**Background**
Public pools have to clean the floor in the hours when they are closed, with few staff. They need a double-wide, cable-fed robot that drives itself over the floor, scrubs it and filters what it picks up. We sell to pool operators through a professional equipment catalogue. It is a premium product: long life and easy repair count for more than the lowest price.

**Goals**
- Scrub a lane at least 0.5 m wide, and the whole floor of a 50 x 25 m pool within 8 hours.
- Travel at 15 m/min or more, steer by itself and notice walls.
- Draw at least 30 m³/h with clean filters, and hold 5 litres of debris.
- Cross drain covers that stand 10 mm proud.
- Let staff empty the filters without tools.
- Drain within 30 seconds of leaving the water.
- Take an upward pull of 400 N at the middle of the carrying grip.

**Constraints**
- At most 900 x 500 x 500 mm, to pass store-room doors, and 25 kg dry.
- Chlorinated water up to 35 °C and 3 m deep; IP68.
- No more than 30 V DC in the water (IEC 60364-7-702).
- It runs from our deck supply: 29 V, 10 A, and 16 A for two seconds. The 45 m floating cable has two 2.5 mm² cores and an RS-485 pair, and ends in a swivel. The robot is rated 24 V, 240 W.
- 2,000 a year.
- We have an assembly hall with a test tank, a machine shop, sheet-metal work, welding and a moulding shop. Regular suppliers cover castings, forgings, extrusions, rubber, textiles, foam, springs, electronics, motors, plating and standard parts.

The designer's answer:

**What a night in the pool demands**

1. **Size the drives for slipping rollers.** A robot that steers by skidding drags its rollers sideways. At 20.5 kg, each side carries 100 N on the deck. With friction of 1, a 49 mm roller radius and a 1.5:1 belt, each drive pulley needs 100 × 0.049 / 1.5 = 3.3 N m. Under water it needs less. I choose 1.6 N m rated and 3.5 N m peak.

2. **Treat the lift as the handle's worst case.** The 400 N cover the machine's own 200 N and 20 kg of water that hasn't drained yet.

**Steering and scrubbing with the same rollers**

3. **Four roller halves, one drive per side.** Two full-width rollers would leave no unscrubbed gap, but both sides would turn at one speed, so the robot couldn't steer. Between two halves the hubs keep 12 mm free of foam. With both gaps in the middle, the widest unbroken strip would be 291 mm, too little for a 0.5 m lane. So the front gap lies 20 mm to one side of the middle and the rear gap 20 mm to the other, and each pair scrubs what the other leaves. The price is two lengths of tube and sleeve. One pass scrubs 594 mm, and lanes 500 mm apart overlap by 94 mm. Porous PVA sleeves, 98 mm across, grip PVC tubes.

4. **Two sealed drives and two toothed belts.** Motors inside the rollers would need four rotating seals and four wet cables; this needs two seals. Each belt wraps both rollers and passes under two tension wheels, with the pulley between them. The wheels move 4 mm each way in slots to set it. A middle wheel backs the lower run over obstacles.

5. **Three spur stages, 34.7:1.** They bring 3,000 rpm down to 86.5 rpm at the pulley and 57.7 rpm at the rollers: π × 0.098 × 57.7 = 17.8 m/min. At peak the last stage's teeth carry 3.5 / 0.029 = 120 N, or 120 / (7.5 × 1.5 × 0.33) = 32 MPa.

6. **Let the shaft carry the belt.** With 30 N of set tension, the peak belt load is about 190 N, 31.5 mm from the bearing. That gives 6 N m, or about 120 MPa in the 8 mm stainless shaft at the bearing. Across the pulley pin's hole, 14 mm from the belt's middle, it is about 130 MPa. An outboard bearing with about 0.5 mm of play limits overloads, without forcing the shaft out of line with its seal.

**Moving water through the filters**

7. **Two 61 mm propellers.** One pump at the same water speed would need 61 × √2 = 86 mm and a motor twice as strong, standing over the middle where the filter bays meet. With 40 mm pitch at 2,800 rpm, each propeller ideally moves 1.87 m/s × 2,770 mm² = 18.6 m³/h.

8. **Keep the pump rotor up.** At the 0.35 N m peak, thrust can't exceed 2π × 0.35 / 0.04 = 55 N. Rotor weight and water pressure add about 5 N. A 66 N wave spring under the lower bearing holds the rotor against the upper one, but with only 6 N to spare at peak. It loses 5 N for each 0.1 mm that its gap is too deep, so the gap's tolerance has to be worked out before release.

9. **Open the bays from below.** Filters loaded from above would compete with pumps, outlets and handle for the roof. Water enters through four flapped slots and passes two microfibre bags. One quarter-turn latch holds both lids. The price is that staff must tip the machine to empty it.

10. **Drain through the sides.** Four 30 × 20 mm ports have rubber flaps that open outward. Some 23 litres should leave in about 16 s: 2 × 0.023 / (0.6 × 0.0023 × √(2 × 9.81 × 0.21)).

**Carrying loads past the plastic**

11. **3 mm stainless 316 side plates.** They hold drives, wheels and handle pivots, while the ABS inner body shapes the water's path. Moulded outer plates hold the roller axles and stand on steel spacers. Steel tubes take the M6 screws' force off the plastic.

12. **14 mm solid axles.** Set down hard, each roller half takes 100 N, centred on average 151.5 mm from the middle. The axle is held 367 mm out, so its middle sees 100 × 215.5 = 21.6 N m, or 80 MPa.

13. **A sealed 60 mm handle tube.** 400 N over 728 mm gives 73 N m and 12 MPa in its 2.5 mm wall. It displaces 2.1 litres, so it floats the handle upright. A snap hook hangs on each pivot.

**Current and heat under water**

14. **Sealed units with plugs.** Pumps and drives are closed and leak-tested on the bench. Coded M12 connectors join them, so no plug fits a socket of another kind. The control board sits in the left drive's case. In each drive an aluminium channel leads the motor's heat, and on the left the pump drivers' too, through gap pads into the wetted walls.

15. **Live within the cable.** The pumps take 2.5 A each and the drives 1.1 A, about 7.3 A in all. The cores' resistance is 2 × 45 × 0.0175 / 2.5 = 0.63 Ω, which leaves 24.4 V. With both drives at peak the robot would take 235 W, and the cable's drop would raise the current to 235 / 22.4 = 10.5 A, just over the steady 10 A. So the control board slows the pumps when its supply sinks to 22.7 V, the mark of 10 A. There the cable delivers 10 × 22.7 = 227 W, and the 8 W that the pumps give up cost about 2% of the flow. All four motors at peak would need about 365 W, but at the two-second limit of 16 A the cable delivers only 16 × 18.9 = 302 W, so the board starts the pumps before the drives. Two infrared sensors look for walls, one each way. A toothed clamp on the steel plate takes the cable's pull.

**Making 2,000 a year**

- **Cover, body, outer plates, lids and cases:** injection moulding repays its tools by forming ducts, bosses and ribs in one shot. It asks for draft, even walls and rounded hidden corners.
- **Gears, idler wheels and pulleys:** moulded acetal or PA6; the gear bores are reamed. The motor pinion is brass, turned and hobbed.
- **Ball-bearing seats in pumps and drives:** milled after moulding, since draft would spoil the fit.
- **Side plates and centre plate:** laser-cut and bent. The two side plates differ, which speaks against a stamping tool.
- **Shafts:** turned from bright bar and ground for bearings and seals.
- **Roller and handle tubes, strips:** extruded and sawn.
- **Bags, drain flaps, screens:** cut on steel-rule dies; the bags are sewn and the screens bent hot.
- **Bought:** motors, belts, bearings, seals, connectors, sensors, pads, hooks and fasteners.

**Putting it together**

1. Build and leak-test pumps and drives.
2. Load each side plate with pivot, spacers, flaps, sensor, wheels and drive.
3. Fit strips and centre plate to the body, hang the pumps, bolt on the sides and fit the pulleys.
4. Plug in the leads and clamp the cable.
5. Fit the right belt, then the right outer plate with both axles.
6. Slide the rollers on from the left, in front the short half first and behind the long one, past round notches in the side plates' edges, 2 mm larger in radius than the foam. Close the left side.
7. Set the belts from the empty bays.
8. Fit cover, grilles, side covers, handle, screens, lids and latch.

For service, a propeller and its shaft seal come out through the outlet once the grille is off. A belt comes off after its outer plate.

**Check against the brief**

The model doesn't yet include two changes called for below: it still has the arms, joints and pivots meant for 400 N, and it lacks the deck stand.

- **Lane 0.5 m:** met, 594 mm in a single pass. The front gap runs from 14 to 26 mm beside the middle and the rear one as far out on the other side, so 28 mm lie between them. The robot may drift sideways by that much over the 316 mm from axle to axle before a strip is left.
- **Pool in 8 hours:** to be tested. 50 lanes × 50 m / 17.8 m/min is 2.3 hours before turns.
- **15 m/min:** met at rated motor speed, 17.8.
- **Steering and walls:** to be tested.
- **30 m³/h:** to be tested; the ideal is 37.
- **5 litres:** met, about 6 in both bags.
- **10 mm covers:** to be tested. The steel plates clear them by 1.5 mm before the foam sinks; the bumpers hang at 10 mm and the belts at 8 mm, and must ride over. How far the wet foam sinks has to be measured; if it is more than 1.5 mm, the plates' lower edges must be raised or ramped.
- **Filters without tools:** met for the latch, missed for safe handling, since staff must tip a machine of about 25 kg, with its foam wet, and hold it. Before release it needs a deck stand that holds it steady while it is turned and emptied, which adds cost. How the stand grips the machine, and how wide it must be so that a pull at a lid can't topple both, is still to be worked out.
- **Draining in 30 s:** to be tested; 16 s calculated.
- **400 N at the grip:** to be tested as an assembly. The tube has ample strength, 12 MPa where ASA yields at about 40 MPa, but glued joints and arms need proof. Lifted brim-full, with 23 litres in the body, 3 in the roller tubes and 4.4 in the foam, the robot would weigh about 51 kg, so staff should pause at the surface. Some won't, and that lift is missed: before release arms, joints and pivots must be sized and load-tested for 51 × 9.81 = 500 N plus a jerk still to be worked out, which may add weight.
- **Size:** met, 810 x 414 x 443 mm; with the handle laid over, 442 mm along the travel.
- **25 kg dry:** met, 20.5 kg.
- **3 m, 35 °C, IP68:** to be tested.
- **Chlorinated water:** not shown. Chlorine attacks acetal, so all acetal parts in the water (idler wheels, drive pulleys, roller bearings, spacers, thrust washers and latch) need a long soak test at 35 °C, and another plastic if they turn brittle.
- **30 V limit:** met, 29 V.
- **240 W and supply:** met when running, 7.3 A or 175 W. In hard turns the control board slows the pumps to hold the steady draw to 10 A, or 227 W; a long skidding turn is to be tested.
- **Cost:** not costed.
- **Wear:** gear teeth, the output shaft and the seals need a life test.

design.py (build123d, millimetres) builds the pieces and their assembly, and ends with product, the parts list, where each made piece names the folder of its shop programs. Its other words: bodies: what moves as one, the first standing still; joins: how the copies of a body hold; joints: a tree, each at 0 in the pose drawn; stops: copies that meet at the end of a range; couples: gears, screws, belts and cables; followers: pushed along until they touch; rolls: how it runs on the floor; springs: their two ends; cables: drawn only; order: each copy with the way it comes from, and how far; show: about six seconds of the product at work; along: threaded on before the wire is fixed; yearly: how many are made in a year; spec: the ratings, loads, sizes and flows of such a product; drives: what moves each axis. Part 1 of 4:

FILE: design.py
"""Double-wide commercial pool floor robot: two belt drives, four foam rollers, two pumps, two filter bags.
x runs along the rollers, the machine travels along y. Pieces of the two sides are drawn with their z outward and their y up."""
from functools import cache
from math import acos, atan2, cos, degrees, hypot, pi, prod, radians, sin, sqrt, tan

from build123d import *


# Axes
AXLE_Y, AXLE_Z = 158, 49
PULLEY_Z = 94
WHEEL_Y, WHEEL_Z, WHEEL_D, WHEEL_SET = 60, 103, 58.5, 4  # place, and the travel each way that sets the belt
MIDDLE_D = 40
PUMP_X, PUMP_Z = 88, 206
PIVOT_Z, HANDLE_REACH, HANDLE_SWING = 208, 200, 91.7
DRAFT, WHEEL_DRAFT, CORE_DRAFT = 1.5, 0.8, 0.6
SHUT_OFF = 4  # the lean of an opening's edge where the mould's halves shut on each other
GATE_FLAT = 0.2  # a flat on a ring's rim, so that the gate's vestige stays inside the round
CORNER_R, ROOT_R = 1.3, 0.8  # in hidden corners between walls, and at the roots of ribs
M3_HOLE, M4_HOLE, M6_CLOSE, M8_HOLE = 3.4, 4.5, 6.2, 9
LIMITER_D, LIMITER_HOLE = 8, 8.1  # steel tubes take the M6 screws' force off the plastic
PILOT = {2.9: 2.3, 3.5: 2.8, 4.2: 3.3}

# Cover: arches of (half width, crown, fullness, x at the rim, lean)
COVER_WALL, COVER_RIM, ARCH_FOOT, COVER_EDGE, RIDGE_BLEND, VALLEY_BLEND = 3.8, 103, 90, 20, 16, 8
CREASE, RIDGE, VALLEY, COVER_END = (198, 299, 1.95, 0, 0), (170, 277, 2.05, 237, 0.42), (159, 264, 2.05, 256, 0.42), (169, 284, 2.3, 364, 0.18)
WELL_R, WELL_FLOOR, DUCT_R = 50, 269, 32
GRILLE_R, GRILLE_T, GRILLE_BEAD, VANES = 49, 3, 0.8, 16
GRILLE_SCREWS = [(37.5 * cos(radians(a)), 37.5 * sin(radians(a))) for a in (135, 315)]
SENSOR_X, SENSOR_Z, SENSOR_WINDOW = 299, 131, 24
AIR_VENT_D, AIR_VENTS = 5, [(0, 80), (-315, 70), (315, 70)]  # behind the crown and both wing tops, so that the cover floods

# Sides
PLATE_X, PLATE_T = 324, 3
SIDE_ARCH, SIDE_DEPTH, SIDE_WALL, SIDE_BOSS = (131, 252, 2.05), 8, 2.5, 361
SIDE_X = 352
OUTER_X, OUTER_FACE, OUTER_BULGE, OUTER_WALL = 362, 376, 5, 3
OUTER_BOTTOM, OUTER_CROWN, OUTER_END_R = 17, 147, 34
LOW_SPACERS, HIGH_SPACERS = [(-87, 62), (87, 62)], [(-50, 166), (50, 166)]
HOLDER_PITCH, HOLDER_X, HOLDER_T = 56, 361, 3
CABLE_ENTRY, CABLE_D, CABLE_BEND, CABLE_BEND_X, GUARD_TURN = (-68, 155), 9, 29, 364, 75
CLAMP_L, CLAMP_T, CLAMP_FLANGE, CLAMP_BUSH, CLAMP_TEETH, CLAMP_SCREWS, CLAMP_FIXING = 24, 5.5, 3.5, 4.5, 7.8, (15, 9), 14  # the teeth squeeze the cable by 13%
BUMPER_X, BUMPER_H, BUMPER_TILT, BUMPER_WALL, BUMPER_PEG = 365, 22, 10, 2.5, 32
BUMPER_HALF = [(38, 0), (33, 19.5), (18, 34), (-2, 40), (-24, 41.5), (-42, 35), (-53, 19), (-56, 0)]
RECESS, PLUG, PLUG_STEM, PLUG_BEAD = (24, 17), (15, 11), 14, 3

# Rollers and belts
AXLE_D, AXLE_HALF, AXLE_BORE, AXLE_TAP, AXLE_CHAMFER = 14, 372.5, 14.3, 17, 0.5
BUSH_D, BUSH_L, LEAD_IN, HUB_FLANGE = 16, 7, 0.5, 3.5
TUBE_D, TUBE_WALL, TUBE_FROM, TUBE_TO, STAGGER = 65, 3, 6, 328, 20  # the front and rear gaps lie this far to either side of the middle
SLEEVE_TO, SLEEVE_GRIP, COLLAR_R = 297, TUBE_D - 5, 37.3
TUBE_SPIGOT, VENT_D, VENT_R = TUBE_D - 2 * TUBE_WALL - 0.3, 8, 21.5
FLANGE_R, FLANGE_T, TEETH_W, WEB_T = 39, 3, 26, 2.5
BELT_X, BELT_W, BELT_PITCH, BELT_T, BELT_CORD, BELT_RIB, BELT_TOOTH = 331.5, 25, 10, 2.5, 1.2, 1.5, 2.3
ROLLER_TEETH, PULLEY_TEETH = 24, 16
ROLLER_R, PULLEY_R = (n * BELT_PITCH / (2 * pi) for n in (ROLLER_TEETH, PULLEY_TEETH))
MIDDLE_Z = AXLE_Z - ROLLER_R + BELT_CORD + BELT_TOOTH + MIDDLE_D / 2

# Handle: arm rows of (height above the pivot, half width, outer face), and its inner edge as (height, depth)
ARM_X, ARM_WALL, HEAD_R, HEAD_TAIL = 331, 3, 34, 45
ARM_ROWS = [(-24, 18, 70.5), (90, 24, 66), (205, 28.5, 41)]
ARM_INNER = [(-35, 44), (0, 43.3), (45, 47), (85, 46.5), (120, 41), (148, 29.5), (168, 13), (179, 0)]
ARM_FOOT, ARM_RIB, HUB_TO = 15, 7, 66
HEAD_FACE, HEAD_LEAN = 48, 0.2
GRIP_D, GRIP_WALL, GRIP_HALF = 60, 2.5, 364
GRIP_KEY, GRIP_NOTCH = 3, 5  # a notch in each end of the tube sets both arms in line
PIVOT_D, PIVOT_END, HOOK_D, PIVOT_WASHER = 16, 366, 6, 2
PIVOT_BORE, PIVOT_PILOT = 10, 7  # the arm's sleeve stands in the axle, so that its screw isn't bent

# Inner body and steel plates
BODY_WALL, BODY_RIM, ROOF_Z, BODY_FLANGE = 3.5, 18, 246, 114
BODY_SECTION = [(100, BODY_RIM), (97, 190), (58, ROOF_Z)]
BODY_WINDOW = [(80.2, BODY_RIM - 2), (78.6, 172), (52, 212), (45, 230), (30, 239)]
BODY_SCREWS = [(side * y, z) for side in (-1, 1) for y, z in ((88, 30), (86.5, 172), (68, 212))]
END_WALL, END_DRAFT = 2.3, 0.55
END_HOLES = [(M4_HOLE, BODY_SCREWS), (10.6, LOW_SPACERS)]  # the spacers' screws bear on the steel
BODY_PEGS, PEG_D, PEG_PLAY = [(-89, 46), (89, 46)], 5, 0.2  # they locate the side plates, in a hole and a slot
RIB_T, RIB_TIP, RIB_XS = 1.2, 88.5, range(48, 274, 25)  # ribs hold the bags off the long walls
KEY_RIB_T, KEY_RIB_TIP = 2.2, 92  # one more in the middle locates the centre plate's foot
ROLLER_ROOM = AXLE_Z + 2  # the rollers pass the side plates along their axles
PLATE_OUTLINE = [(116, 11.5), (116, 170), (100, 200), (60, ROOF_Z)]
EAR_Y, EAR_H, EAR_TO, PLATE_BEND, SENSOR_D = 132, 32, 283, 3, 18
DRAIN_Y, DRAIN_Z, DRAIN_PORT, DRAIN_FLAP, DRAIN_T, DRAIN_PITCH, DRAIN_SCREW_Z = 50, 36, (30, 20), (42, 44), 2, 24, 57
STRIP_Y, STRIP_W, STRIP_T, STRIP_SINK, STRIP_SCREWS = 108, 12, 4, 9, (-280, 0, 280)
CENTRE_T, CENTRE_WEB, CENTRE_FOOT, CENTRE_TOP, CENTRE_SCREW_Y, CLINCH_HOLE = 2.5, -26, (22, 95.5), (10, 48), 30, 5.4
BAY_HOLE_Z, BAY_HOLE_D, BAY_BORE, LEAD_HOLE, PLUG_HOLE = 76, 32, 26, (160, -30), 17  # the leads' plugs pass every hole on their way
WHEEL_SLEEVE_D, WHEEL_SLEEVE_L, WHEEL_FLANGE_T, WHEEL_TAP, WHEEL_FLATS = 14, 30.6, 2, 16, (9, 2.5)

# Sealed units: one seal and bearing boss serves pumps and drives
SHAFT_D, SHAFT_FLAT, SHAFT_BODY = 8, 3, 10
BEARING_D, BEARING_SEAT, SLIP_SEAT, BEARING_W, SEAL_D, SEAL_W, BOSS_D, BOSS_H = 22, 21.94, 22.02, 7, 19, 7, 28, 17.5
RING_CORD, RING_GAP, RING_DEPTH, SPIGOT_PLAY, UNIT_WALL, UNIT_FLOOR = 3, 2.4, 4, 0.25, 3, 4  # O-rings squeezed 20%
SOCKET_HOLE, GLAND_SEAL, GLAND_SEAT, GLAND_NUT = 16.5, 1.5, 1.2, 2.8  # sealing rings squeezed 20%
SOCKET_BACK, SOCKET_FLANGE, SOCKET_NOSE, PLUG_AT, PLUG_L = 9, 4, 13, 5, 44  # M12 round connectors to IEC 61076-2

# Drives: three spur stages of (module, pinion's teeth, wheel's teeth), counted from the output
DRIVE_X, STAGES, SHIFT, BACKLASH = 309, [(1.5, 12, 39), (1, 15, 49), (1, 15, 49)], 0.35, 0.1
GEAR_AXES = [(0, sum(module * (pinion + wheel) / 2 for module, pinion, wheel in STAGES[:k])) for k in range(4)]
RATIOS = [wheel / pinion for _, pinion, wheel in STAGES]
GEAR_PIN, GEAR_BORE, OUTPUT_BORE, OUTPUT_POCKET, PIN_BOSS = 6, 6.1, 10.1, 46.5, 11.2
PINION_W, GEAR_W, CLUSTER_L, CLUSTER_AT, PINION_AT, PINION_BORE = 8, 6, 18.7, (-2, -9), -23.5, 5.02
PINION_HUB, PINION_HUB_L = 12, 5
GEAR_PIN_L, GEAR_PIN_AT, PIN_SEAT, DRILL_POINT = 40, 8.5, 5.97, 1.7
ROOM_W, ROOM_H, ROOM_R, ROOM_MID, CASE_DEPTH, CASE_FLANGE, CASE_CORNER = 68, 164, 12, 46, 86, 12.5, 2
CASE_SCREWS = [(side * (ROOM_W / 2 + 7.5), ROOM_MID + v) for side in (-1, 1) for v in (-54, 0, 54)] + [(0, ROOM_MID + side * (ROOM_H / 2 + 7.5)) for side in (-1, 1)]
DRIVE_POSTS = [(side * 18, v) for side in (-1, 1) for v in (-32, 76)]
PILLARS, PILLAR_TOP, BRIDGE_AT, BRIDGE_T = [(side * u, v) for side in (-1, 1) for u, v in ((25, -26), (24, 92))], -14, -28, 3
MOTOR_AT, MOTOR_D, MOTOR_L, MOTOR_PILOT, MOTOR_BOLTS = GEAR_AXES[3], 42, 45, 22, 31
BRACKET_T, BRACKET_BEND, BRACKET_SPAN, BRACKET_TO, BRACKET_WINDOW = 2, 2, (-21, 119), -78, 9
MOTOR_FACE = BRIDGE_AT - BRIDGE_T - BRACKET_T
WALL_PAD, WALL_GAP, CHIP_PAD, CHIP_PADS = (130, 36, 1.5), 1.2, (17, 16, 6), [(-17.5, 3), (17.5, 3)]  # gap pads, squeezed 20% and 17%
BOARD_W, BOARD_H, BOARD_R, BOARD_T, BOARD_MID, BOARD_AT = 58, 104, 8, 1.6, 23, -38
BOARD_HOLES = [(side * 25, v) for side in (-1, 1) for v in (-33, 46)]
PORTS = {name: (side * 14.5, v) for name, side, v in (("J1", 1, 55), ("J6", -1, 55), ("J4", 1, 22), ("J7", -1, 22), ("J3", 1, -11), ("J2", -1, -11))}  # the master case's sockets
SLAVE_PORT = PORTS["J3"]
BOARD_SOCKETS = {"J5": (0, 45), **{name: (-u, v - BOARD_MID) for name, (u, v) in PORTS.items()}}  # each faces its socket in the case
OUTPUT_END, CROSS_PIN, CROSS_PIN_L, CROSS_PINS, CROSS_SINK = 44, 3, 20, (-8, 20.8), 4  # spring pins drive output gear and pulley
STUB_D, STUB_PLAY = 14, 0.5  # the outboard bearing floats by more than the plates' scatter, so that it doesn't load the seal

# Pumps
CAN_BORE, CAN_DEPTH, STATOR_D, STATOR_BORE, STACK, LOWER_BEARING, PUMP_GLAND = 66, 84, 64.8, 34, (-56, -16), -75, (23.5, 0)
STATOR_SEAT, SEAT_MOUTH, PRELOAD_GAP, GLAND_BOSS, CAN_CORNER = STATOR_D + 0.1, STACK[1] + 2, 1.5, 2.8, 1.5
CAP_SPIGOT, SPIGOT_L = CAN_BORE - 0.1, 9  # the register that keeps both bearings and the stator in line
CAP_SCREW_R, POST_R, POST_H = 42.5, 48, ROOF_Z - BODY_WALL - PUMP_Z
PROP_AT, PROP_H, PROP_R, PROP_HUB, PROP_PITCH, PROP_BLADES, PROP_SINK, PUMP_SHAFT_END = 38, 18, 30.5, 13.8, 40, 4, 6.8, 52.5

# Filters
LID_T, LID_FROM, LID_TO, LID_HALF, LID_RIM = 3, 17.5, 323.5, 101.5, 24
LID_TAB_Y, LID_TAB_W, LID_TAB_L, LID_SLOT = 60, 20, 4, (14.6, 19.6)  # the slots leave the tabs room to roll out
LID_STEP, LEDGE_HALF, GROOVE, GROOVE_WALL, HEM_H, HEM_T = 13, 95.8, 3.7, 2, 10, 4  # the groove squeezes the sponge hem 30% onto the cloth
BAG_FROM, BAG_TO, BAG_HALF, BAG_T, BAG_HEM, BAG_TOP, BAG_GAP, BAG_FLOOR, BAG_BEND = 38, 273, 86, 1, 18.5, 192, 55, 48, 19
RISER_X = BAG_FROM - GROOVE - LID_T
BAG_MID, LOBE_Y = (BAG_FROM + BAG_TO) / 2, (BAG_HALF + BAG_T + BAG_GAP) / 2
WIRE_D, WIRE_HALF, WIRE_BEND, WIRE_TIP, WIRE_THREAD, WIRE_BOSS, NUT_POCKET = 3, 109, 9, -2.5, 15, 5, 2.5
WIRE_FEET = [(BAG_MID + u * WIRE_HALF, v * LOBE_Y) for v in (-1, 1) for u in (-1, 1)]
WIRE_TOP = BAG_TOP - BAG_T - WIRE_D / 2 - 0.1 - BODY_RIM
INTAKES, INTAKE, FLAP_PIN, FLAP_OPEN = [(BAG_MID - 48, -63, 180), (BAG_MID + 48, 63, 0)], (92, 20), (13.5, 1.6), 60
SCREEN_T, SCREEN_HALF, SCREEN_FLOOR, SCREEN_TOP, SCREEN_EDGE, SCREEN_BENDS = 2, 51, 52, 205, 74, (16, 4)
SCREEN_L, SCREEN_HOLE, SCREEN_PITCH, SCREEN_GRID = BAG_TO - BAG_FROM, (20, 29), (29, 32.5), (8, 4, 2)
SCREEN_SCREWS = [(u, side * 66) for u in (-100, 100) for side in (-1, 1)]
LATCH_Z, LATCH_L, LATCH_W, LATCH_H, LATCH_RAMP, LATCH_GRIP, LATCH_SLEEVE = BODY_RIM + LID_STEP + 0.1, 60, 15, 7, 1.5, 15.5, 7
LATCH_SLEEVE_D = 7  # the sleeve stands on the centre plate, round the clinch nut's hole
STOP_D, STOP_L = 4.2, 6
STOP_AT = (-(LATCH_W + STOP_D) / 2, (LATCH_W + STOP_D) / 2)  # one pin ends the quarter turn both ways
DETENT_R, DETENT_BALL, DETENT_HOLE = 12, 6, 4.5  # 13 N on the ball hold the latch shut or open with 0.2 N m
SPRING_D, SPRING_WIRE, SPRING_COILS, SPRING_FREE, SPRING_FITTED = 5.8, 0.7, 5, 12.5, 8.5
BALL_AT = -sqrt(DETENT_BALL ** 2 - DETENT_HOLE ** 2) / 2
SPRING_AT = BALL_AT - sqrt(DETENT_BALL ** 2 - (SPRING_D - 2 * SPRING_WIRE) ** 2) / 2 - SPRING_FITTED


def slope(angle):
    return tan(radians(angle))


def polar(r, angle):
    return r * cos(radians(angle)), r * sin(radians(angle))


def section(points, plane=Plane.XZ):
    """A straight-sided sketch; on the XZ plane its points are (radius, height)."""
    with BuildSketch(plane) as sketch:
        with BuildLine():
            Polyline(*points, close=True)
        make_face()
    return sketch.sketch


def post(d, start, end, at=(0, 0), draft=CORE_DRAFT):
    """A boss or core pin along z: d across at start, narrowing by the draft toward end."""
    plane = Plane((*at, start), x_dir=(1, 0, 0), z_dir=(0, 0, 1 if end > start else -1))
    length = abs(end - start)
    return Solid.make_cone(d / 2, d / 2 - length * slope(draft), length, plane) if draft else Solid.make_cylinder(d / 2, length, plane)


def pilot(screw, mouth, floor, at):
    """The core hole for a tapping screw, of its nominal size 5 mm in."""
    return post(PILOT[screw] + 0.1, mouth, floor, at)


def lead_in(d, mouth, way, at=(0, 0), size=LEAD_IN):
    """The chamfer at the mouth of a bore d across, which runs toward way along z."""
    return post(d + 2 * size, mouth, mouth + way * (size + 0.3), at, 45)


def block(w, h, start, end, at=(0, 0), r=0, draft=CORE_DRAFT, turn=0):
    """A pad, rib or pocket along z: w by h at start, with corner radius r, narrowing by the draft toward end."""
    faces = []
    for z, less in ((start, 0), (end, abs(end - start) * slope(draft))):
        with BuildSketch(Plane((*at, z)).rotated((0, 0, turn))) as sketch:
            RectangleRounded(w - 2 * less, h - 2 * less, r - less) if r else Rectangle(w - 2 * less, h - 2 * less)
        faces.append(sketch.sketch.face())
    return Solid.make_loft([f.outer_wire() for f in faces], True)


def oval(radii, start, end, plane=Plane.XY):
    """An elliptical pad or recess that narrows from start toward end."""
    less = abs(end - start) * slope(3)
    return Solid.make_loft([Wire([Edge.make_ellipse(radii[0] - k, radii[1] - k, plane.offset(z))]) for z, k in ((start, 0), (end, less))], True)


def slab(points, half):
    """A profile of (y, z) points, drawn out to both sides along x."""
    return Solid.extrude(section(points, Plane.YZ.offset(-half)).face(), (2 * half, 0, 0))


def arch_points(half, crown, fullness):
    turns = [pi * k / 16 for k in range(17)]
    reach = [(abs(cos(t)) ** fullness + abs(sin(t)) ** fullness) ** (-1 / fullness) for t in turns]
    return [(half * r * cos(t), ARCH_FOOT + (crown - ARCH_FOOT) * r * sin(t)) for r, t in zip(reach, turns)]


def arch(points):
    return Wire([Edge.make_spline(points, parameters=list(range(len(points)))), Edge.make_line(points[-1], points[0])])


def end_wall_x(z):
    return COVER_END[3] - COVER_END[4] * (z - COVER_RIM)


def smooth(half, inset, z):
    """A closed curve through one half's points and their mirror images, set in by inset."""
    points = [Vector(*p) for p in half] + [Vector(u, -v) for u, v in half[-2:0:-1]]
    ways = [(points[(k + 1) % len(points)] - points[k - 1]).normalized() for k in range(len(points))]
    spots = [p + Vector(-w.Y, w.X) * inset + Vector(0, 0, z) for p, w in zip(points, ways)]
    return Wire([Edge.make_spline(spots, periodic=True, parameters=list(range(len(spots) + 1)))])


def rounded_end(solid, way, radius):
    """Rounds the edges of the flat face that looks along way."""
    face = max((f for f in solid.faces() if f.geom_type == GeomType.PLANE), key=lambda f: f.normal_at().dot(Vector(way)))
    return solid.fillet(radius, face.edges())


def rounded_core(core, mouth, radius=CORNER_R):
    """Rounds all edges of each pocket but those of its mouth, which lies at z = mouth."""
    return [pocket.fillet(radius, [e for e in pocket.edges() if abs(e.center().Z - mouth) > 0.01]) for pocket in core.solids()]


def flat_face(part, z):
    return min(part.faces().filter_by(Plane.XY), key=lambda face: abs(face.center().Z - z))


def roots(part, z):
    """The edges along which walls and bosses stand on the flat face at height z."""
    return flat_face(part, z).inner_wires().edges()


def on_side(side, x, y=0, z=0, turn=0):
    """A place on the right (1) or left (-1) side, with the piece's z outward; the left is the right turned half round."""
    return Rot(0, 0, 90 - 90 * side) * Pos(x, y, z) * Location(Plane.YZ) * Rot(0, 0, turn)


# Cover and outlets

@cache
def cover_body(wall):
    """The cover's outside, or with wall the room under it: a creased hump between two wings that flare toward the ends."""
    def rib(row, side):
        half, crown, fullness, x, lean = row
        x -= wall * (1.02 if row is COVER_END else 0.2 * bool(x))
        return arch([Vector(side * (x - lean * (z - COVER_RIM)), y, z) for y, z in arch_points(half - wall, crown - wall, fullness)])

    rows = [(COVER_END, -1), (VALLEY, -1), (RIDGE, -1), (CREASE, 1), (RIDGE, 1), (VALLEY, 1), (COVER_END, 1)]
    with BuildPart() as body:
        add(Solid.make_loft([rib(*row) for row in rows], True))
        for (_, crown, _, x, lean), r in ((RIDGE, RIDGE_BLEND - wall), (VALLEY, VALLEY_BLEND + wall), (COVER_END, COVER_EDGE - wall)):
            fillet([e for e in body.edges() if e.length > 450 and abs(abs((e @ 0.5).X) - x + lean * (crown - COVER_RIM)) < 6], r)
        split(bisect_by=Plane.XY.offset(COVER_RIM - 2 * bool(wall)))
        for x in (-PUMP_X, PUMP_X):
            add(post(2 * (WELL_R + wall), WELL_FLOOR - wall, 320, (x, 0), -4), mode=Mode.SUBTRACT)
        rims = [e for e in body.edges() if e.center().Z > WELL_FLOOR + 5 - wall and all(0 < hypot(abs((e @ t).X) - PUMP_X, (e @ t).Y) - WELL_R - wall < 4 for t in (0, 0.3, 0.7, 1)) and e.length > 60]
        fillet(rims, ROOT_R if wall else 2.5)
    return body.solid()


def cover_openings():
    """The arches in both end walls, which the side covers close, the holes under the grilles, and the air vents."""
    half, crown, fullness = SIDE_ARCH
    ends = [Solid.extrude(Face(arch([Vector(side * 315, y, z) for y, z in arch_points(half - 5, crown - 5, fullness)])), (side * 60, 0, 0)) for side in (-1, 1)]
    holes = [post(d, WELL_FLOOR - 5, WELL_FLOOR + 1, (x + u, v), 0) for x in (-PUMP_X, PUMP_X) for d, (u, v) in [(2 * DUCT_R, (0, 0))] + [(M4_HOLE, at) for at in GRILLE_SCREWS]]
    return ends + holes + [post(AIR_VENT_D, 230, 300, at, 0) for at in AIR_VENTS]


def make_cover():
    with BuildPart() as cover:
        add(cover_body(0))
        add(cover_body(COVER_WALL), mode=Mode.SUBTRACT)
        add(cover_openings(), mode=Mode.SUBTRACT)
        for side in (-1, 1):
            with BuildSketch(Plane((side * SENSOR_X, -side * 140, SENSOR_Z), z_dir=(0, -side, 0))):
                Circle(SENSOR_WINDOW / 2)
            extrude(amount=40, mode=Mode.SUBTRACT)
    return cover.part


def make_grille():
    with BuildPart() as grille:
        revolve(section([(DUCT_R - 1, 0), (GRILLE_R, 0), (GRILLE_R - 0.1, GRILLE_T - 1), (GRILLE_R - 1.2, GRILLE_T),
                         (DUCT_R + 1.2, GRILLE_T), (DUCT_R + 0.8, GRILLE_T + GRILLE_BEAD), (DUCT_R - 0.6, GRILLE_T + GRILLE_BEAD), (DUCT_R - 1, GRILLE_T)]), Axis.Z)
        with BuildSketch():
            with BuildLine(mode=Mode.PRIVATE) as vane:
                RadiusArc(polar(5.5, 0), polar(DUCT_R, 48), -24)
            with BuildSketch(mode=Mode.PRIVATE) as strip:
                SlotArc(vane.edge(), 1.5)
            with PolarLocations(0, VANES // 2):
                add(strip.sketch)
            with BuildSketch(mode=Mode.PRIVATE) as short:
                SlotArc(vane.edge().trim(0.3, 1), 1.5)
            with PolarLocations(0, VANES // 2, 360 / VANES):
                add(short.sketch)
            Circle(7)
            Circle(DUCT_R + 2, mode=Mode.INTERSECT)
        extrude(amount=GRILLE_T)
        with Locations(*[(*at, GRILLE_T) for at in GRILLE_SCREWS]):
            CounterSinkHole(M4_HOLE / 2, 4.2, counter_sink_angle=90)
        split(bisect_by=Plane.YZ.offset(GRILLE_R - GATE_FLAT), keep=Keep.BOTTOM)
    return grille.part


# Side covers, outer plates and bumpers

def side_face(z):
    return end_wall_x(z) + SIDE_DEPTH - SIDE_X


def leaning(depth):
    """The plane that lies depth outside the cover's end wall, in a side cover's own frame."""
    return Plane((0, COVER_RIM, COVER_END[3] + depth - SIDE_X), x_dir=(1, 0, 0), z_dir=(0, COVER_END[4], 1))


def side_body(wall):
    half, crown, fullness = SIDE_ARCH
    ribs = [arch([Vector(y, z, end_wall_x(z) + depth - SIDE_X) for y, z in arch_points(half - less, crown - less, fullness)]) for depth, less in ((0.2 - wall, wall), (SIDE_DEPTH - wall, wall + 0.6))]
    body = Solid.make_loft(ribs, True)
    return body.fillet(3 - wall, [max((e for e in body.edges() if e.length > 300), key=lambda e: e.center().Z)])


def outer_outline(inset=0):
    with BuildSketch() as outline:
        with BuildLine():
            top = ThreePointArc((150, 80 - inset * 1.5), (0, OUTER_CROWN - inset), (-150, 80 - inset * 1.5))
            Polyline(top @ 1, (-150, OUTER_BOTTOM + inset), (150, OUTER_BOTTOM + inset), top @ 0)
        make_face()
        with Locations((-AXLE_Y, AXLE_Z), (AXLE_Y, AXLE_Z)):
            Circle(OUTER_END_R - inset)
    return outline.sketch


def make_side_cover():
    boss = SIDE_BOSS - SIDE_X
    with BuildPart() as side:
        add(side_body(0))
        add(side_body(SIDE_WALL), mode=Mode.SUBTRACT)
        with BuildSketch(Plane.XY.offset(-30)):
            with BuildLine():
                ThreePointArc((150, 80.6), (0, OUTER_CROWN + 0.4), (-150, 80.6))
                Line((-150, 80.6), (150, 80.6))
            make_face()
        extrude(amount=70, mode=Mode.SUBTRACT)
        add(post(23, side_face(PIVOT_Z) - 4.6, boss, (0, PIVOT_Z)))
        for turn in (0, 60, 120, 180, 240, 300):  # gussets round the pivot
            tip = side_face(PIVOT_Z + polar(36, turn)[1])
            root = side_face(PIVOT_Z + polar(10, turn)[1])
            with BuildPart():
                extrude(section([(10, root - 1), (36, tip - 1), (36, tip + 0.3), (10, boss - 0.5)], Plane((0, PIVOT_Z, 0), x_dir=(*polar(1, turn), 0), z_dir=(*polar(1, turn - 90), 0))), 2, both=True)
                add(block(80, 2.6, -14, boss, (0, PIVOT_Z), draft=1, turn=turn), mode=Mode.INTERSECT)
        add(post(PIVOT_D + 0.4, -10, boss + 1, (0, PIVOT_Z), -CORE_DRAFT), mode=Mode.SUBTRACT)
        for at in HIGH_SPACERS:
            add(post(14.5, side_face(at[1]) - 1.3, 0, at))
            add(post(9.6, SIDE_WALL, 12, at, -DRAFT), mode=Mode.SUBTRACT)
            add(post(M4_HOLE, -1, 4, at, 0), mode=Mode.SUBTRACT)
    return side.part


def make_cable_side_cover():
    with BuildPart() as side:
        add(make_side_cover())
        add(post(PLUG_HOLE, -10, 30, CABLE_ENTRY, 0), mode=Mode.SUBTRACT)
    return side.part


def make_cable_clamp():
    """One of two like halves: the cable runs along x, the bush lines the side plate's hole, and the flange is screwed to the plate."""
    (along, across), bore, bush = CLAMP_SCREWS, CABLE_D / 2, PLUG_HOLE / 2 - 0.2
    with BuildPart() as clamp:
        add([block(CLAMP_L, 2 * across + 10, 0, CLAMP_T, (CLAMP_L / 2, 0), 2), block(CLAMP_FLANGE, 15, 0, CLAMP_FIXING + 4.5, (CLAMP_FLANGE / 2, 0))])
        outside = [(-CLAMP_BUSH, bore + 0.8), (0.3 - CLAMP_BUSH, bush - 0.6), (0.9 - CLAMP_BUSH, bush), (1, bush), (2.5, bore + 2.2), (CLAMP_L - 0.1, bore + 2.2)]
        revolve(section([(-CLAMP_BUSH, 0), *outside, (CLAMP_L - 0.1, 0)], Plane.XY), Axis.X, 180)
        teeth = [point for x in range(4, CLAMP_L - 3, 4) for point in ((x - 1.2, bore), (x - 0.4, CLAMP_TEETH / 2), (x + 0.4, CLAMP_TEETH / 2), (x + 1.2, bore))]
        revolve(section([(-CLAMP_BUSH, 0), (-CLAMP_BUSH, bore + 0.8), (0.8 - CLAMP_BUSH, bore), *teeth, (CLAMP_L - 0.8, bore), (CLAMP_L, bore + 0.8), (CLAMP_L, 0)], Plane.XY), Axis.X, mode=Mode.SUBTRACT)
        with BuildSketch(Plane.YZ):  # the screw's notch opens upward, for the mould
            with Locations((0, CLAMP_FIXING)):
                Circle(M4_HOLE / 2)
                Trapezoid(M4_HOLE, 6, 91, align=(Align.CENTER, Align.MIN))
        extrude(amount=CLAMP_FLANGE, mode=Mode.SUBTRACT)
        add([post(M4_HOLE, -1, 10, (along, side * across), 0) for side in (-1, 1)], mode=Mode.SUBTRACT)
    return clamp.part


@cache
def outer_body(wall):
    """The outer plate's outside, or the room in it: a low arch whose face bulges between the bumpers."""
    face, low = OUTER_FACE - OUTER_X - wall, -bool(wall)
    with BuildPart() as body:
        add(Solid.make_loft([outer_outline(wall + less).face().outer_wire().moved(Pos(0, 0, z)) for z, less in ((low, 0), (face + 8, 0.6))], True))
        with BuildSketch(Plane.XZ):
            with BuildLine():
                bulge = ThreePointArc((-96, face), (0, face + OUTER_BULGE), (96, face))
                Polyline(bulge @ 1, (220, face), (220, -20), (-220, -20), (-220, face), bulge @ 0)
            make_face()
        extrude(amount=200, both=True, mode=Mode.INTERSECT)
        if wall == OUTER_WALL:  # the hidden corner between face and rim
            fillet([e for e in body.edges() if min((e @ 0).Z, (e @ 1).Z) > face - 0.1 and abs((e @ 0).X - (e @ 1).X) > 0.1 or e.center().Z > face - 0.1 and abs(e.center().X) > AXLE_Y], wall / 2)
        radius, span, edge = (150 ** 2 + (OUTER_CROWN - 80) ** 2) / (2 * (OUTER_CROWN - 80)), 39 + wall / 2, face + wall - 2.5 - 1.41 * wall
        start = Plane((0, OUTER_CROWN - radius, 0), x_dir=(*polar(1, 90 - span), 0), z_dir=(*polar(1, -span), 0))
        revolve(section([(radius + 1, edge - 1), (radius + 1, edge + 16), (radius - 16, edge + 16)], start), Axis(start.origin, (0, 0, 1)), 2 * span, mode=Mode.SUBTRACT)  # bevel along the arch
    return body.solid()


def make_outer_plate():
    face = OUTER_FACE - OUTER_X
    seat = face - 8
    with BuildPart() as room:
        add(outer_body(OUTER_WALL))
        bosses = [post(20.5, face, 0, (-AXLE_Y, AXLE_Z)), post(18.5, face + 2, 0, LOW_SPACERS[0]), post(8.5, face + 6, HOLDER_X + HOLDER_T - OUTER_X, (-HOLDER_PITCH / 2, PULLEY_Z))]
        add(bosses + [boss.mirror(Plane.YZ) for boss in bosses], mode=Mode.SUBTRACT)
        fillet([e for e in room.faces().filter_by(GeomType.CONE).filter_by(lambda f: f.bounding_box().size.X < 25).edges() if min((e @ 0).Z, (e @ 1).Z) > seat], CORNER_R)
        ribs = [block(2 * OUTER_END_R, 2.2, face + 6, 2, (y, AXLE_Z), turn=turn) for y in (-AXLE_Y, AXLE_Y) for turn in (0, 90)]
        ribs += [block(2 * (AXLE_Y - 8), 2.2, face + 6, seat, (0, AXLE_Z))] + [block(2.2, high, face + 6, seat, (side * y, high / 2)) for y, high in ((44, 155), (112, 98)) for side in (-1, 1)]
        ribs += [block(24, 2.2, face + 6, HOLDER_X + HOLDER_T + 8.5 - OUTER_X, (0, PULLEY_Z))]  # keeps the bearing cap on
        meeting = Compound(ribs), room.part.shell()
        add(ribs, mode=Mode.SUBTRACT)
        fillet([e for e in room.edges() if e.center().Z > seat + 0.5 and all(wall.distance_to(e @ 0.4) < 0.001 for wall in meeting)], ROOT_R)  # rib roots
    with BuildPart() as plate:
        add(outer_body(0))
        add(room.part, mode=Mode.SUBTRACT)
        for y in (-AXLE_Y, AXLE_Y):
            add([post(AXLE_D + 0.2, AXLE_HALF - OUTER_X, -1, (y, AXLE_Z), -CORE_DRAFT), lead_in(AXLE_D + 0.4, 0, 1, (y, AXLE_Z), 1)], mode=Mode.SUBTRACT)
            add(post(LIMITER_HOLE, 0, 20, (y, AXLE_Z), 0), mode=Mode.SUBTRACT)
            tilt, (reach, rise) = -BUMPER_TILT * y / AXLE_Y, polar(BUMPER_PEG, BUMPER_TILT)
            add(block(2.8, 7.3, face - 5, 20, (y - reach * y / AXLE_Y, AXLE_Z + rise), draft=0, turn=tilt), mode=Mode.SUBTRACT)
        for at in LOW_SPACERS:
            add(post(12.6, 4, 25, at, -CORE_DRAFT), mode=Mode.SUBTRACT)
            add(post(LIMITER_HOLE, -1, 5, at, 0), mode=Mode.SUBTRACT)
        for y in (-HOLDER_PITCH / 2, HOLDER_PITCH / 2):
            add(pilot(4.2, 1, 25, (y, PULLEY_Z)), mode=Mode.SUBTRACT)
    return plate.part


@cache
def bumper_body(wall):
    return rounded_end(Solid.make_loft([smooth(BUMPER_HALF, wall, -bool(wall)), smooth(BUMPER_HALF, wall + 1, BUMPER_H - wall)], True), (0, 0, 1), 6 - wall)


def bumper_notch():
    """Where the outer plate enters the bumper."""
    return block(60, 120, -1, OUTER_FACE - BUMPER_X + 0.3, (-51, 0), draft=3)


def make_bumper():
    seat = OUTER_FACE - BUMPER_X
    with BuildPart() as bumper:
        add(bumper_body(0))
        add(bumper_body(BUMPER_WALL), mode=Mode.SUBTRACT)
        add(oval([r + 2 for r in RECESS], BUMPER_H - 1, BUMPER_H - 4.5))
        add(post(PLUG_STEM + 5, BUMPER_H - 4, seat, draft=DRAFT))
        add(oval(RECESS, BUMPER_H + 1, BUMPER_H - 2), mode=Mode.SUBTRACT)
        add(post(PLUG_STEM, BUMPER_H - 2, seat + BUMPER_WALL, draft=WHEEL_DRAFT), mode=Mode.SUBTRACT)
        add(post(LIMITER_HOLE, 0, BUMPER_H, draft=0), mode=Mode.SUBTRACT)
        add(bumper_notch(), mode=Mode.SUBTRACT)
        add([block(2.7, 17, BUMPER_H - 1.5, seat + 0.3, (-BUMPER_PEG, 0)), block(2.5, 7, seat + 0.3, seat - 3, (-BUMPER_PEG, 0))])  # blade and tongue against turning
    return bumper.part


def make_plug():
    with BuildPart() as plug:
        add(oval(PLUG, 0, 2.8))
        fillet(plug.faces().sort_by(Axis.Z)[-1].edges(), 1.2)
        stem = PLUG_STEM / 2
        revolve(section([(5.5, 0), (5.6, -4), (stem - 0.4, -4), (stem + 0.2, -PLUG_BEAD - 0.2), (stem + 0.2, 0.2 - PLUG_BEAD), (stem - 0.1, 1 - PLUG_BEAD), (stem - 0.05, 0)]), Axis.Z)
    return plug.part


# Handle

def arm_body(wall):
    def rib(height, half, face):
        with BuildSketch(Plane.XZ.offset(-height)) as channel:
            with BuildLine():
                spread = (face + 6) * slope(DRAFT)
                Polyline((wall - half - spread, -6), (half - wall + spread, -6), (half - wall, face - wall), (wall - half, face - wall), close=True)
            make_face()
            fillet(channel.vertices().group_by(Axis.Y)[-1], 8 - wall)
        return channel.sketch.face().outer_wire()

    foot = ARM_FOOT - wall
    return Solid.make_loft([rib(*row) for row in ARM_ROWS]) & slab([(-foot - 2, -10), (-foot + 1, 80), (HANDLE_REACH, 80), (HANDLE_REACH, -10)], 50)


def head_plane(depth):
    return Plane((0, HANDLE_REACH, HEAD_FACE - depth), x_dir=(0, 1, -HEAD_LEAN), z_dir=(0, HEAD_LEAN, 1))


def arm_clearance():
    """All that lies inside the arm's curved inner edge."""
    with BuildSketch(Plane.YZ.offset(-60)) as side:
        with BuildLine():
            edge = Spline(*ARM_INNER)
            Polyline(edge @ 1, (260, 0), (260, -30), (ARM_INNER[0][0], -30), edge @ 0)
        make_face()
    return Solid.extrude(side.sketch.face(), (120, 0, 0))


def arm_head(wall):
    """The egg-shaped head round the tube's end, or the room in it."""
    egg = [polar(HEAD_R, a) for a in (0, 30, 60, 90)] + [(-19, 30.5), (-36, 18.5), (-HEAD_TAIL, 0)]
    ribs = [smooth(egg, wall + less, z).moved(Pos(0, HANDLE_REACH) * Rot(0, 0, 90)) for less, z in ((-0.8, -6), (0.3, 75))]
    return rounded_end(Solid.make_loft(ribs, True).split(head_plane(wall), Keep.BOTTOM), (0, 0, 1), 10 - wall)


CAP_AT, CAP_RECESS, CAP_POCKET = HANDLE_REACH - 0.5, 1.8, 4.5


def arm_moulding():
    stop, wall = GRIP_HALF - ARM_X, GRIP_D / 2 - GRIP_WALL / 2
    with BuildPart() as socket:
        add(rounded_end(post(GRIP_D + 1.2, -8, 70, (0, HANDLE_REACH)).split(head_plane(4.2), Keep.BOTTOM), (0, 0, 1), 3.5))
        for turn in (30, 150, 270):  # the tube's end stops on three ribs
            u, v = polar(wall, turn)
            add(block(7, 2, stop, 55, (u, HANDLE_REACH + v), draft=-CORE_DRAFT, turn=turn), mode=Mode.SUBTRACT)
        u, v = polar(wall, 90)
        add(block(GRIP_KEY - 0.15, 7, stop - GRIP_KEY, 55, (u, HANDLE_REACH + v), draft=-CORE_DRAFT), mode=Mode.SUBTRACT)
    with BuildPart() as room:
        add(arm_head(ARM_WALL))
        add(block(44, 40, -10, 75, (0, HANDLE_REACH - 40)), mode=Mode.INTERSECT)
        add(arm_body(ARM_WALL))
        add(post(GRIP_D + 6.6, 75, -10, (0, HANDLE_REACH)), mode=Mode.SUBTRACT)
        add(post(PIVOT_BORE + 9, 75, -10), mode=Mode.SUBTRACT)
        add([block(2.6, HANDLE_REACH, 75, -10, (side * ARM_RIB, HANDLE_REACH / 2)) for side in (-1, 1)], mode=Mode.SUBTRACT)
        for k, height in enumerate(range(34, 150, 22)):  # zigzag ribs
            add(block(70, 2.3, 75, 18, (0, height), turn=22 * (-1) ** k), mode=Mode.SUBTRACT)
    with BuildPart() as arm:
        add(arm_body(0))
        add(arm_head(0))
        add(room.part, mode=Mode.SUBTRACT)
        add(socket.part, mode=Mode.SUBTRACT)
        add(post(PLUG_STEM + 5, HEAD_FACE, HEAD_FACE - 10.2, (0, CAP_AT)).split(head_plane(3), Keep.BOTTOM))  # the cap's pocket is blind, so that the tube stays a float
        add(arm_clearance(), mode=Mode.SUBTRACT)
        add(oval(RECESS, 1, -CAP_RECESS, head_plane(0)), mode=Mode.SUBTRACT)
        add(post(PLUG_STEM - 1.6, HEAD_FACE, HEAD_FACE - 10, (0, CAP_AT), 2).split(head_plane(CAP_RECESS + CAP_POCKET - 0.2), Keep.TOP), mode=Mode.SUBTRACT)
        add(post(PIVOT_BORE + 0.25, HUB_TO, 30, draft=-CORE_DRAFT), mode=Mode.SUBTRACT)
        add(post(13, HUB_TO, 80, draft=-DRAFT), mode=Mode.SUBTRACT)
    return arm.part


def make_handle_arm():
    with BuildPart() as arm:
        add(arm_moulding())
        with BuildSketch(head_plane(CAP_RECESS)):
            Circle(PLUG_STEM / 2)
        extrude(amount=-CAP_POCKET, mode=Mode.SUBTRACT)
    return arm.part


def make_handle_tube():
    with BuildPart() as tube:
        with BuildSketch(Plane.YZ):
            Circle(GRIP_D / 2)
            Circle(GRIP_D / 2 - GRIP_WALL, mode=Mode.SUBTRACT)
        extrude(amount=GRIP_HALF, both=True)
        with BuildSketch():
            with GridLocations(2 * GRIP_HALF, 0, 2, 1):
                SlotOverall(2 * GRIP_NOTCH, GRIP_KEY)
        extrude(amount=GRIP_D, mode=Mode.SUBTRACT)
    return tube.part


def make_snap_hook():
    eye, r = PIVOT_BORE / 2 + 0.25, HOOK_D / 2 - 0.2
    low = eye + r + 0.6
    with BuildPart() as hook:
        with BuildLine() as wire:
            rise = Line(polar(low, 184), (-11, 36))
            bow = TangentArc(rise @ 1, (11, 36), tangent=rise % 1)
            fall = Line(bow @ 1, polar(low, -4))
            TangentArc(fall @ 1, rise @ 0, tangent=fall % 1)
        with BuildSketch(Plane(rise @ 0, z_dir=rise % 0)):
            Circle(r)
        sweep(path=wire.wire())
        revolve(section([(eye, -2.2), (eye + 1.6, -HOOK_D / 2), (eye + 2.2, -2.4), (eye + 2.2, 2.4), (eye + 1.6, HOOK_D / 2), (eye, 2.2)]), Axis.Z)  # the eyelet
    return hook.part


# Rollers and belts

def grooves(teeth, start, end):
    """The round grooves of a toothed wheel, which widen toward end."""
    tip = teeth * BELT_PITCH / (2 * pi) - BELT_CORD
    return [post(2 * BELT_TOOTH + 0.8, start, end, polar(tip, 360 * k / teeth), -CORE_DRAFT) for k in range(teeth)]


def wheel_core(hub, rim, mouth, floor, spokes=6, spoke_t=2, draft=WHEEL_DRAFT):
    """The round-cornered pockets in one side of a moulded wheel, between hub, rim and spokes."""
    with BuildPart() as core:
        add(post(2 * rim, mouth, floor, draft=draft))
        add(post(2 * hub, floor, mouth, draft=draft), mode=Mode.SUBTRACT)
        for k in range(spokes // 2):
            add(block(2 * rim + 2, spoke_t, floor, mouth, turn=360 * k / spokes), mode=Mode.SUBTRACT)
    return rounded_core(core.part, mouth)


def bush_seat(face, end):
    """A plain bearing's seat under its flange, and the core behind it."""
    way = 1 if end > face else -1
    floor = face + way * BUSH_L
    return [lead_in(BUSH_D, face, way), post(BUSH_D, face, floor, draft=0), post(BUSH_D + 0.2, floor, end, draft=-WHEEL_DRAFT)]


def vents(start, end):
    """Windows between a roller end's spokes: the tube floods and drains through them."""
    return [post(VENT_D, start, end, polar(VENT_R, 30 + 60 * k), 1) for k in range(6)]


def inner_end(y):
    """Where the tube and foam of the roller half at y begin; each pair of rollers scrubs the other pair's gap."""
    return TUBE_FROM - STAGGER * y / AXLE_Y


def roller_tube(y):
    with BuildPart() as tube:
        with BuildSketch():
            Circle(TUBE_D / 2)
            Circle(TUBE_D / 2 - TUBE_WALL, mode=Mode.SUBTRACT)
        extrude(amount=TUBE_TO - inner_end(y))
    return tube.part


def make_short_roller_tube():
    return roller_tube(-AXLE_Y)


def make_long_roller_tube():
    return roller_tube(AXLE_Y)


def make_roller_wheel():
    tip, spigot, top = ROLLER_R - BELT_CORD, TUBE_SPIGOT, FLANGE_T + TEETH_W
    with BuildPart() as wheel:
        add(post(2 * tip, FLANGE_T, top))
        add(grooves(ROLLER_TEETH, FLANGE_T, top), mode=Mode.SUBTRACT)
        add(post(2 * FLANGE_R, 0, FLANGE_T))
        add(post(spigot, 0, -14))
        add(wheel_core(10.8, spigot / 2 - 2.3, -15, (FLANGE_T - WEB_T) / 2), mode=Mode.SUBTRACT)
        add(wheel_core(10.8, tip - 4.7, top + 1, (FLANGE_T + WEB_T) / 2), mode=Mode.SUBTRACT)  # the rim under the teeth is cored to an even wall
        add([post(22.8, top + 1, top - 1), *bush_seat(top - 1, -15), *vents(-1, 4)], mode=Mode.SUBTRACT)
    return wheel.part


def make_roller_hub():
    spigot = TUBE_SPIGOT
    with BuildPart() as hub:
        revolve(section([(0, -HUB_FLANGE), (FLANGE_R - 1.8, -HUB_FLANGE), (FLANGE_R - 1, 0.8 - HUB_FLANGE), (FLANGE_R - 0.9, 0), (spigot / 2, 0), (spigot / 2 - 0.2, 16), (0, 16)]), Axis.Z)
        add(wheel_core(10.7, spigot / 2 - 2.7, 17, -0.6), mode=Mode.SUBTRACT)
        add(bush_seat(-HUB_FLANGE, 17) + vents(0, -4), mode=Mode.SUBTRACT)
    return hub.part


def make_sleeve_collar():
    with BuildPart() as collar:
        revolve(section([(TUBE_D / 2 + 0.15, 0), (COLLAR_R, 0), (COLLAR_R - 0.1, 2.2), (COLLAR_R - 0.9, 3), (TUBE_D / 2 + 0.15, 3)]), Axis.Z)
        split(bisect_by=Plane.YZ.offset(COLLAR_R - GATE_FLAT), keep=Keep.BOTTOM)
    return collar.part


def foam_sleeve(y):
    with BuildPart() as sleeve:
        with BuildSketch():
            Circle(AXLE_Z)
            Circle(SLEEVE_GRIP / 2, mode=Mode.SUBTRACT)
        extrude(amount=SLEEVE_TO - inner_end(y))
    return sleeve.part


def make_short_foam_sleeve():
    return foam_sleeve(-AXLE_Y)


def make_long_foam_sleeve():
    return foam_sleeve(AXLE_Y)


def make_roller_spacer():
    with BuildPart() as spacer:
        revolve(section([(AXLE_BORE / 2, 0), (10, 0), (10.3, 0.3), (FLANGE_R - 1.5, 0.3), (FLANGE_R, 1.1), (FLANGE_R - 0.1, 3.3), (10.5, 3.3), (10, 4.4), (AXLE_BORE / 2, 4.4)]), Axis.Z)
    return spacer.part


def make_roller_axle():
    with BuildPart() as axle:
        Cylinder(AXLE_D / 2, 2 * AXLE_HALF)
        chamfer(axle.edges().filter_by(GeomType.CIRCLE), AXLE_CHAMFER)
        for way in (-1, 1):
            revolve(section([(r, way * (AXLE_HALF - z)) for r, z in ((0, 0), (3.2, 0), (3, 0.2), (3, AXLE_TAP), (2.5, AXLE_TAP), (2.5, AXLE_TAP + 4), (0, AXLE_TAP + 5.5))]), Axis.Z, mode=Mode.SUBTRACT)
    return axle.part


BELT_WHEELS = [((AXLE_Y, AXLE_Z), ROLLER_R), ((WHEEL_Y, WHEEL_Z), -(WHEEL_D / 2 + BELT_RIB + BELT_T - BELT_CORD)), ((0, PULLEY_Z), PULLEY_R)]
BELT_WHEELS += [((-y, z), r) for (y, z), r in BELT_WHEELS[1::-1]]

def belt_line(out):
    """The belt's loop, out from its cords: round both rollers, under the tension wheels and over the pulley."""
    spans = []
    for (a, ra), (b, rb) in zip(BELT_WHEELS, BELT_WHEELS[1:] + BELT_WHEELS[:1]):
        angle = atan2(b[1] - a[1], b[0] - a[0]) - acos((ra - rb) / hypot(b[0] - a[0], b[1] - a[1]))
        way = Vector(cos(angle), sin(angle))
        spans.append((Vector(a) + way * (ra + out), Vector(b) + way * (rb + out)))
    edges = []
    for (start, end), (following, _) in zip(spans, spans[1:] + spans[:1]):
        edges += [Edge.make_line(start, end), Edge.make_tangent_arc(end, end - start, following)]
    return Wire(edges)


@cache
def belt_teeth():
    """The middle and the inward direction of every tooth."""
    line = belt_line(0)
    count = round(line.length / BELT_PITCH)
    inward = [Vector(0, 0, 1).cross(line % (k / count)) for k in range(count)]
    return [(line @ (k / count) + way * BELT_CORD, way) for k, way in enumerate(inward)]


def mesh_angle(centre):
    """Where a groove of the wheel at centre takes the belt's tooth in the middle of its wrap."""
    outward = Vector(0, 1) if centre[0] == 0 else Vector(centre[0], 0).normalized()
    spot = max((p - Vector(centre) for p, _ in belt_teeth() if (p - Vector(centre)).length < ROLLER_R), key=lambda p: p.normalized().dot(outward))
    return degrees(atan2(spot.Y, spot.X))


def make_belt():
    with BuildPart() as belt:
        with BuildSketch():
            add(Face(belt_line(BELT_T - BELT_CORD), [belt_line(-BELT_CORD)]))
            places = [Location(p, degrees(atan2(way.Y, way.X))) for p, way in belt_teeth()]
            with Locations(*places):
                Circle(BELT_TOOTH)
            with Locations(*[p * Pos(-BELT_T - BELT_RIB / 2 + 0.45, 0) for p in places]):
                Rectangle(BELT_RIB + 0.8, 5.5)
        extrude(amount=BELT_W)
    return belt.part


# Inner body and steel plates

def body_profile(wall, plane):
    half = [(y - wall * k, z - wall * m) for (y, z), (k, m) in zip(BODY_SECTION, ((1, 0.5), (1, 0.3), (0.52, 1)))]
    with BuildSketch(plane) as profile:
        add(section(half + [(-y, z) for y, z in half[::-1]], Plane.XY))
        fillet([v for v in profile.vertices() if v.Y > 100], 16 - wall)
    return profile.sketch


def end_wall_t(z):
    return END_WALL + (z - BODY_RIM) * slope(END_DRAFT)


def body_room(wall=BODY_WALL):
    """The filter bays, between end walls that lean in for the core's draft."""
    with BuildPart() as room:
        extrude(body_profile(wall, Plane.YZ), PLATE_X, both=True)
        extrude(section([(side * (PLATE_X - end_wall_t(z)), z) for side, z in ((1, 0), (1, 260), (-1, 260), (-1, 0))]), 120, both=True, mode=Mode.INTERSECT)
        if wall == BODY_WALL:
            fillet([e for e in room.edges() if abs(e.center().X) > 1 and e.center().Z > BODY_RIM], wall / 4)
    return room.part


def body_windows():
    return slab(BODY_WINDOW + [(-y, z) for y, z in BODY_WINDOW[::-1]], PLATE_X + 1)


HANGERS, HANGER_FLOOR = [(side * BAG_MID + u, v) for side in (-1, 1) for u, v in SCREEN_SCREWS], SCREEN_TOP + 14


def make_body():
    duct_top = WELL_FLOOR - COVER_WALL
    with BuildPart() as hangers:
        add([post(9.5, ROOF_Z, SCREEN_TOP, at) for at in HANGERS])
        for y, z in BODY_SCREWS:
            if z > PULLEY_Z:  # ribs keep the upper nuts from turning
                add([block(9, 2.5, z + 32, z - 5, (side * (PLATE_X - end_wall_t(z)), y + way * 4.55)) for side in (-1, 1) for way in (-1, 1)])
        ribs = [(side * x, RIB_T, RIB_TIP, LATCH_Z + 0.4) for side in (-1, 1) for x in RIB_XS] + [(0, KEY_RIB_T, KEY_RIB_TIP, LATCH_Z - 2)]
        add([block(t, 20, foot, ROOF_Z, (x, side * (tip + 10)), draft=-END_DRAFT) for x, t, tip, foot in ribs for side in (-1, 1)])
        add(body_room(BODY_WALL / 2), mode=Mode.INTERSECT)
    with BuildPart() as body:
        extrude(body_profile(0, Plane.YZ), PLATE_X, both=True)
        with Locations((0, 0, BODY_RIM + BODY_WALL / 2)):
            Box(2 * PLATE_X, 2 * BODY_FLANGE, BODY_WALL)
        fillet(body.edges().filter_by(Axis.X).group_by(Axis.Z)[1].filter_by(lambda e: abs(e.center().Y) < BODY_FLANGE - 1), BODY_WALL / 2)
        add(body_room(), mode=Mode.SUBTRACT)
        add(body_windows(), mode=Mode.SUBTRACT)
        add(hangers.part)
        add([block(2 * (PUMP_X - DUCT_R - 1.5), 3.6, ROOF_Z, duct_top), post(5.6, ROOF_Z, duct_top)])  # web between the outlets
        for x in (-PUMP_X, PUMP_X):
            add([post(2 * DUCT_R + 6.2, ROOF_Z, duct_top, (x, 0))] + [post(8.6, ROOF_Z, duct_top, (x + u, v)) for u, v in GRILLE_SCREWS])
        fillet(roots(body, ROOF_Z), CORNER_R)
        add([hole for at in HANGERS for hole in (pilot(4.2, SCREEN_TOP, HANGER_FLOOR - 1.2, at), post(5.8, ROOF_Z, HANGER_FLOOR + 1.2, at))], mode=Mode.SUBTRACT)
        for x in (-PUMP_X, PUMP_X):
            add(post(2 * DUCT_R + 0.5, ROOF_Z - 4, duct_top + 1, (x, 0)), mode=Mode.SUBTRACT)
            add([pilot(4.2, duct_top, ROOF_Z, (x + u, v)) for u, v in GRILLE_SCREWS], mode=Mode.SUBTRACT)
        with BuildSketch(Plane.XY.offset(ROOF_Z - 4)):
            with Locations((-PUMP_X, 0), (PUMP_X, 0)), PolarLocations(POST_R, 4, 45):
                Circle(M4_HOLE / 2)
            with Locations((0, -CENTRE_SCREW_Y), (0, CENTRE_SCREW_Y)):
                Circle(M4_HOLE / 2)
            with Locations(LEAD_HOLE, (-LEAD_HOLE[0], -LEAD_HOLE[1])):
                Circle(PLUG_HOLE / 2)
        extrude(amount=5, mode=Mode.SUBTRACT)
        add([post(M4_HOLE, 0, 30, (x, side * STRIP_Y), 0) for x in STRIP_SCREWS for side in (-1, 1)], mode=Mode.SUBTRACT)
        for side in (-1, 1):
            add([post(d, -6, 1, at, 0).moved(on_side(side, PLATE_X)) for d, spots in END_HOLES for at in spots], mode=Mode.SUBTRACT)
            add([peg.moved(on_side(side, PLATE_X)) for at in BODY_PEGS for peg in (post(PEG_D, 0, 2.2, at), post(PEG_D - 0.05, 2.2, PLATE_T, at, 30))])
    return body.part


WHEELS = [(-WHEEL_Y, WHEEL_Z), (WHEEL_Y, WHEEL_Z), (0, MIDDLE_Z)]
CLAMP_FIXINGS = [(CABLE_ENTRY[0], CABLE_ENTRY[1] + way * CLAMP_FIXING) for way in (1, -1)]
DRAIN_SCREWS = [(side * DRAIN_Y + u, DRAIN_SCREW_Z) for side in (-1, 1) for u in (-DRAIN_PITCH / 2, DRAIN_PITCH / 2)]


def side_plate_flat(master):
    """The flat face of a side plate, up to the bend of the sensor's ear."""
    ear = [(-PLATE_OUTLINE[0][0], SENSOR_Z + EAR_H / 2), (PLATE_BEND - EAR_Y, SENSOR_Z + EAR_H / 2), (PLATE_BEND - EAR_Y, SENSOR_Z - EAR_H / 2), (-PLATE_OUTLINE[0][0], SENSOR_Z - EAR_H / 2)]
    holes = [(BOSS_D - 0.1, [(0, PULLEY_Z)]), (M8_HOLE, [(0, PIVOT_Z)]), (M6_CLOSE, LOW_SPACERS), (PLUG_HOLE, [CABLE_ENTRY] * master), (PEG_D + PEG_PLAY, BODY_PEGS[:1]), (2 * ROLLER_ROOM, [(-AXLE_Y, AXLE_Z), (AXLE_Y, AXLE_Z)]),
             (M4_HOLE, BODY_SCREWS + HIGH_SPACERS + DRAIN_SCREWS + CLAMP_FIXINGS * master + [(u, PULLEY_Z + v) for u, v in DRIVE_POSTS])]
    with BuildSketch() as flat:
        add(section(PLATE_OUTLINE + [(-y, z) for y, z in PLATE_OUTLINE[:0:-1]] + ear + [(-PLATE_OUTLINE[0][0], PLATE_OUTLINE[0][1])], Plane.XY))
        fillet([v for v in flat.vertices() if v.X > PLATE_BEND - EAR_Y + 1], 5)
        for d, spots in holes:
            for spot in spots:
                with Locations(spot):
                    Circle(d / 2, mode=Mode.SUBTRACT)
        with Locations(BODY_PEGS[1]):
            SlotCenterToCenter(1.5, PEG_D + PEG_PLAY, mode=Mode.SUBTRACT)
        for at, travel in zip(WHEELS, (WHEEL_SET, WHEEL_SET, 0)):  # the wheel axles' flats ride in these slots
            with Locations(at):
                RectangleRounded(WHEEL_FLATS[0] + 0.2, WHEEL_SLEEVE_D + 0.2 + 2 * travel, 2, mode=Mode.SUBTRACT)
        with Locations((-DRAIN_Y, DRAIN_Z), (DRAIN_Y, DRAIN_Z)):
            RectangleRounded(*DRAIN_PORT, 5, mode=Mode.SUBTRACT)
        with Locations((-LID_TAB_Y, sum(LID_SLOT) / 2), (LID_TAB_Y, sum(LID_SLOT) / 2)):
            RectangleRounded(LID_TAB_W + 4, LID_SLOT[1] - LID_SLOT[0], 1, mode=Mode.SUBTRACT)
    return flat.sketch


def side_plate(master):
    with BuildPart() as plate:
        extrude(side_plate_flat(master), PLATE_T)
        root = PLATE_BEND - EAR_Y
        bend = Plane((root, SENSOR_Z, PLATE_T / 2), x_dir=(0, 1, 0), z_dir=(-1, 0, 0))
        with BuildSketch(bend):
            Rectangle(EAR_H, PLATE_T)
        revolve(axis=Axis((root, 0, -PLATE_BEND), (0, -1, 0)), revolution_arc=90)
        with BuildSketch(Plane((-EAR_Y, SENSOR_Z, -PLATE_BEND), x_dir=(0, 0, -1), z_dir=(-1, 0, 0))) as ear:
            Rectangle(PLATE_X - PLATE_BEND - EAR_TO, EAR_H, align=(Align.MIN, Align.CENTER))
            fillet(ear.vertices().group_by(Axis.X)[-1], 5)
            with Locations((PLATE_X - PLATE_BEND - SENSOR_X, 0)):
                Circle(SENSOR_D / 2 + 0.25, mode=Mode.SUBTRACT)
        extrude(amount=PLATE_T)
    return plate.part


def make_master_plate():
    return side_plate(True)


def make_slave_plate():
    return side_plate(False)


def centre_web():
    """The centre plate's web between its two bends, as (y, z); the bags' lobes swing past its narrow part."""
    low, high = LATCH_Z + 2 * CENTRE_T, ROOF_Z - BODY_WALL - 2 * CENTRE_T
    half = [(CENTRE_FOOT[1], low), (CENTRE_FOOT[1], low + 8), (CENTRE_TOP[1], low + 16), (CENTRE_TOP[1], high)]
    return half + [(-y, z) for y, z in half[::-1]]


def foot_openings():
    """In the centre plate's foot: the latch's nut, stop pin and detent holes, and the notches for the body's ribs."""
    with BuildSketch() as openings:
        Circle(CLINCH_HOLE / 2)
        with Locations(STOP_AT):
            Circle(STOP_D / 2)
        with Locations((DETENT_R, 0), (0, DETENT_R)):
            Circle(DETENT_HOLE / 2)
        with GridLocations(0, 2 * (KEY_RIB_TIP + 4.5), 1, 2):
            Rectangle(KEY_RIB_T + 0.4, 10)
    return openings.sketch
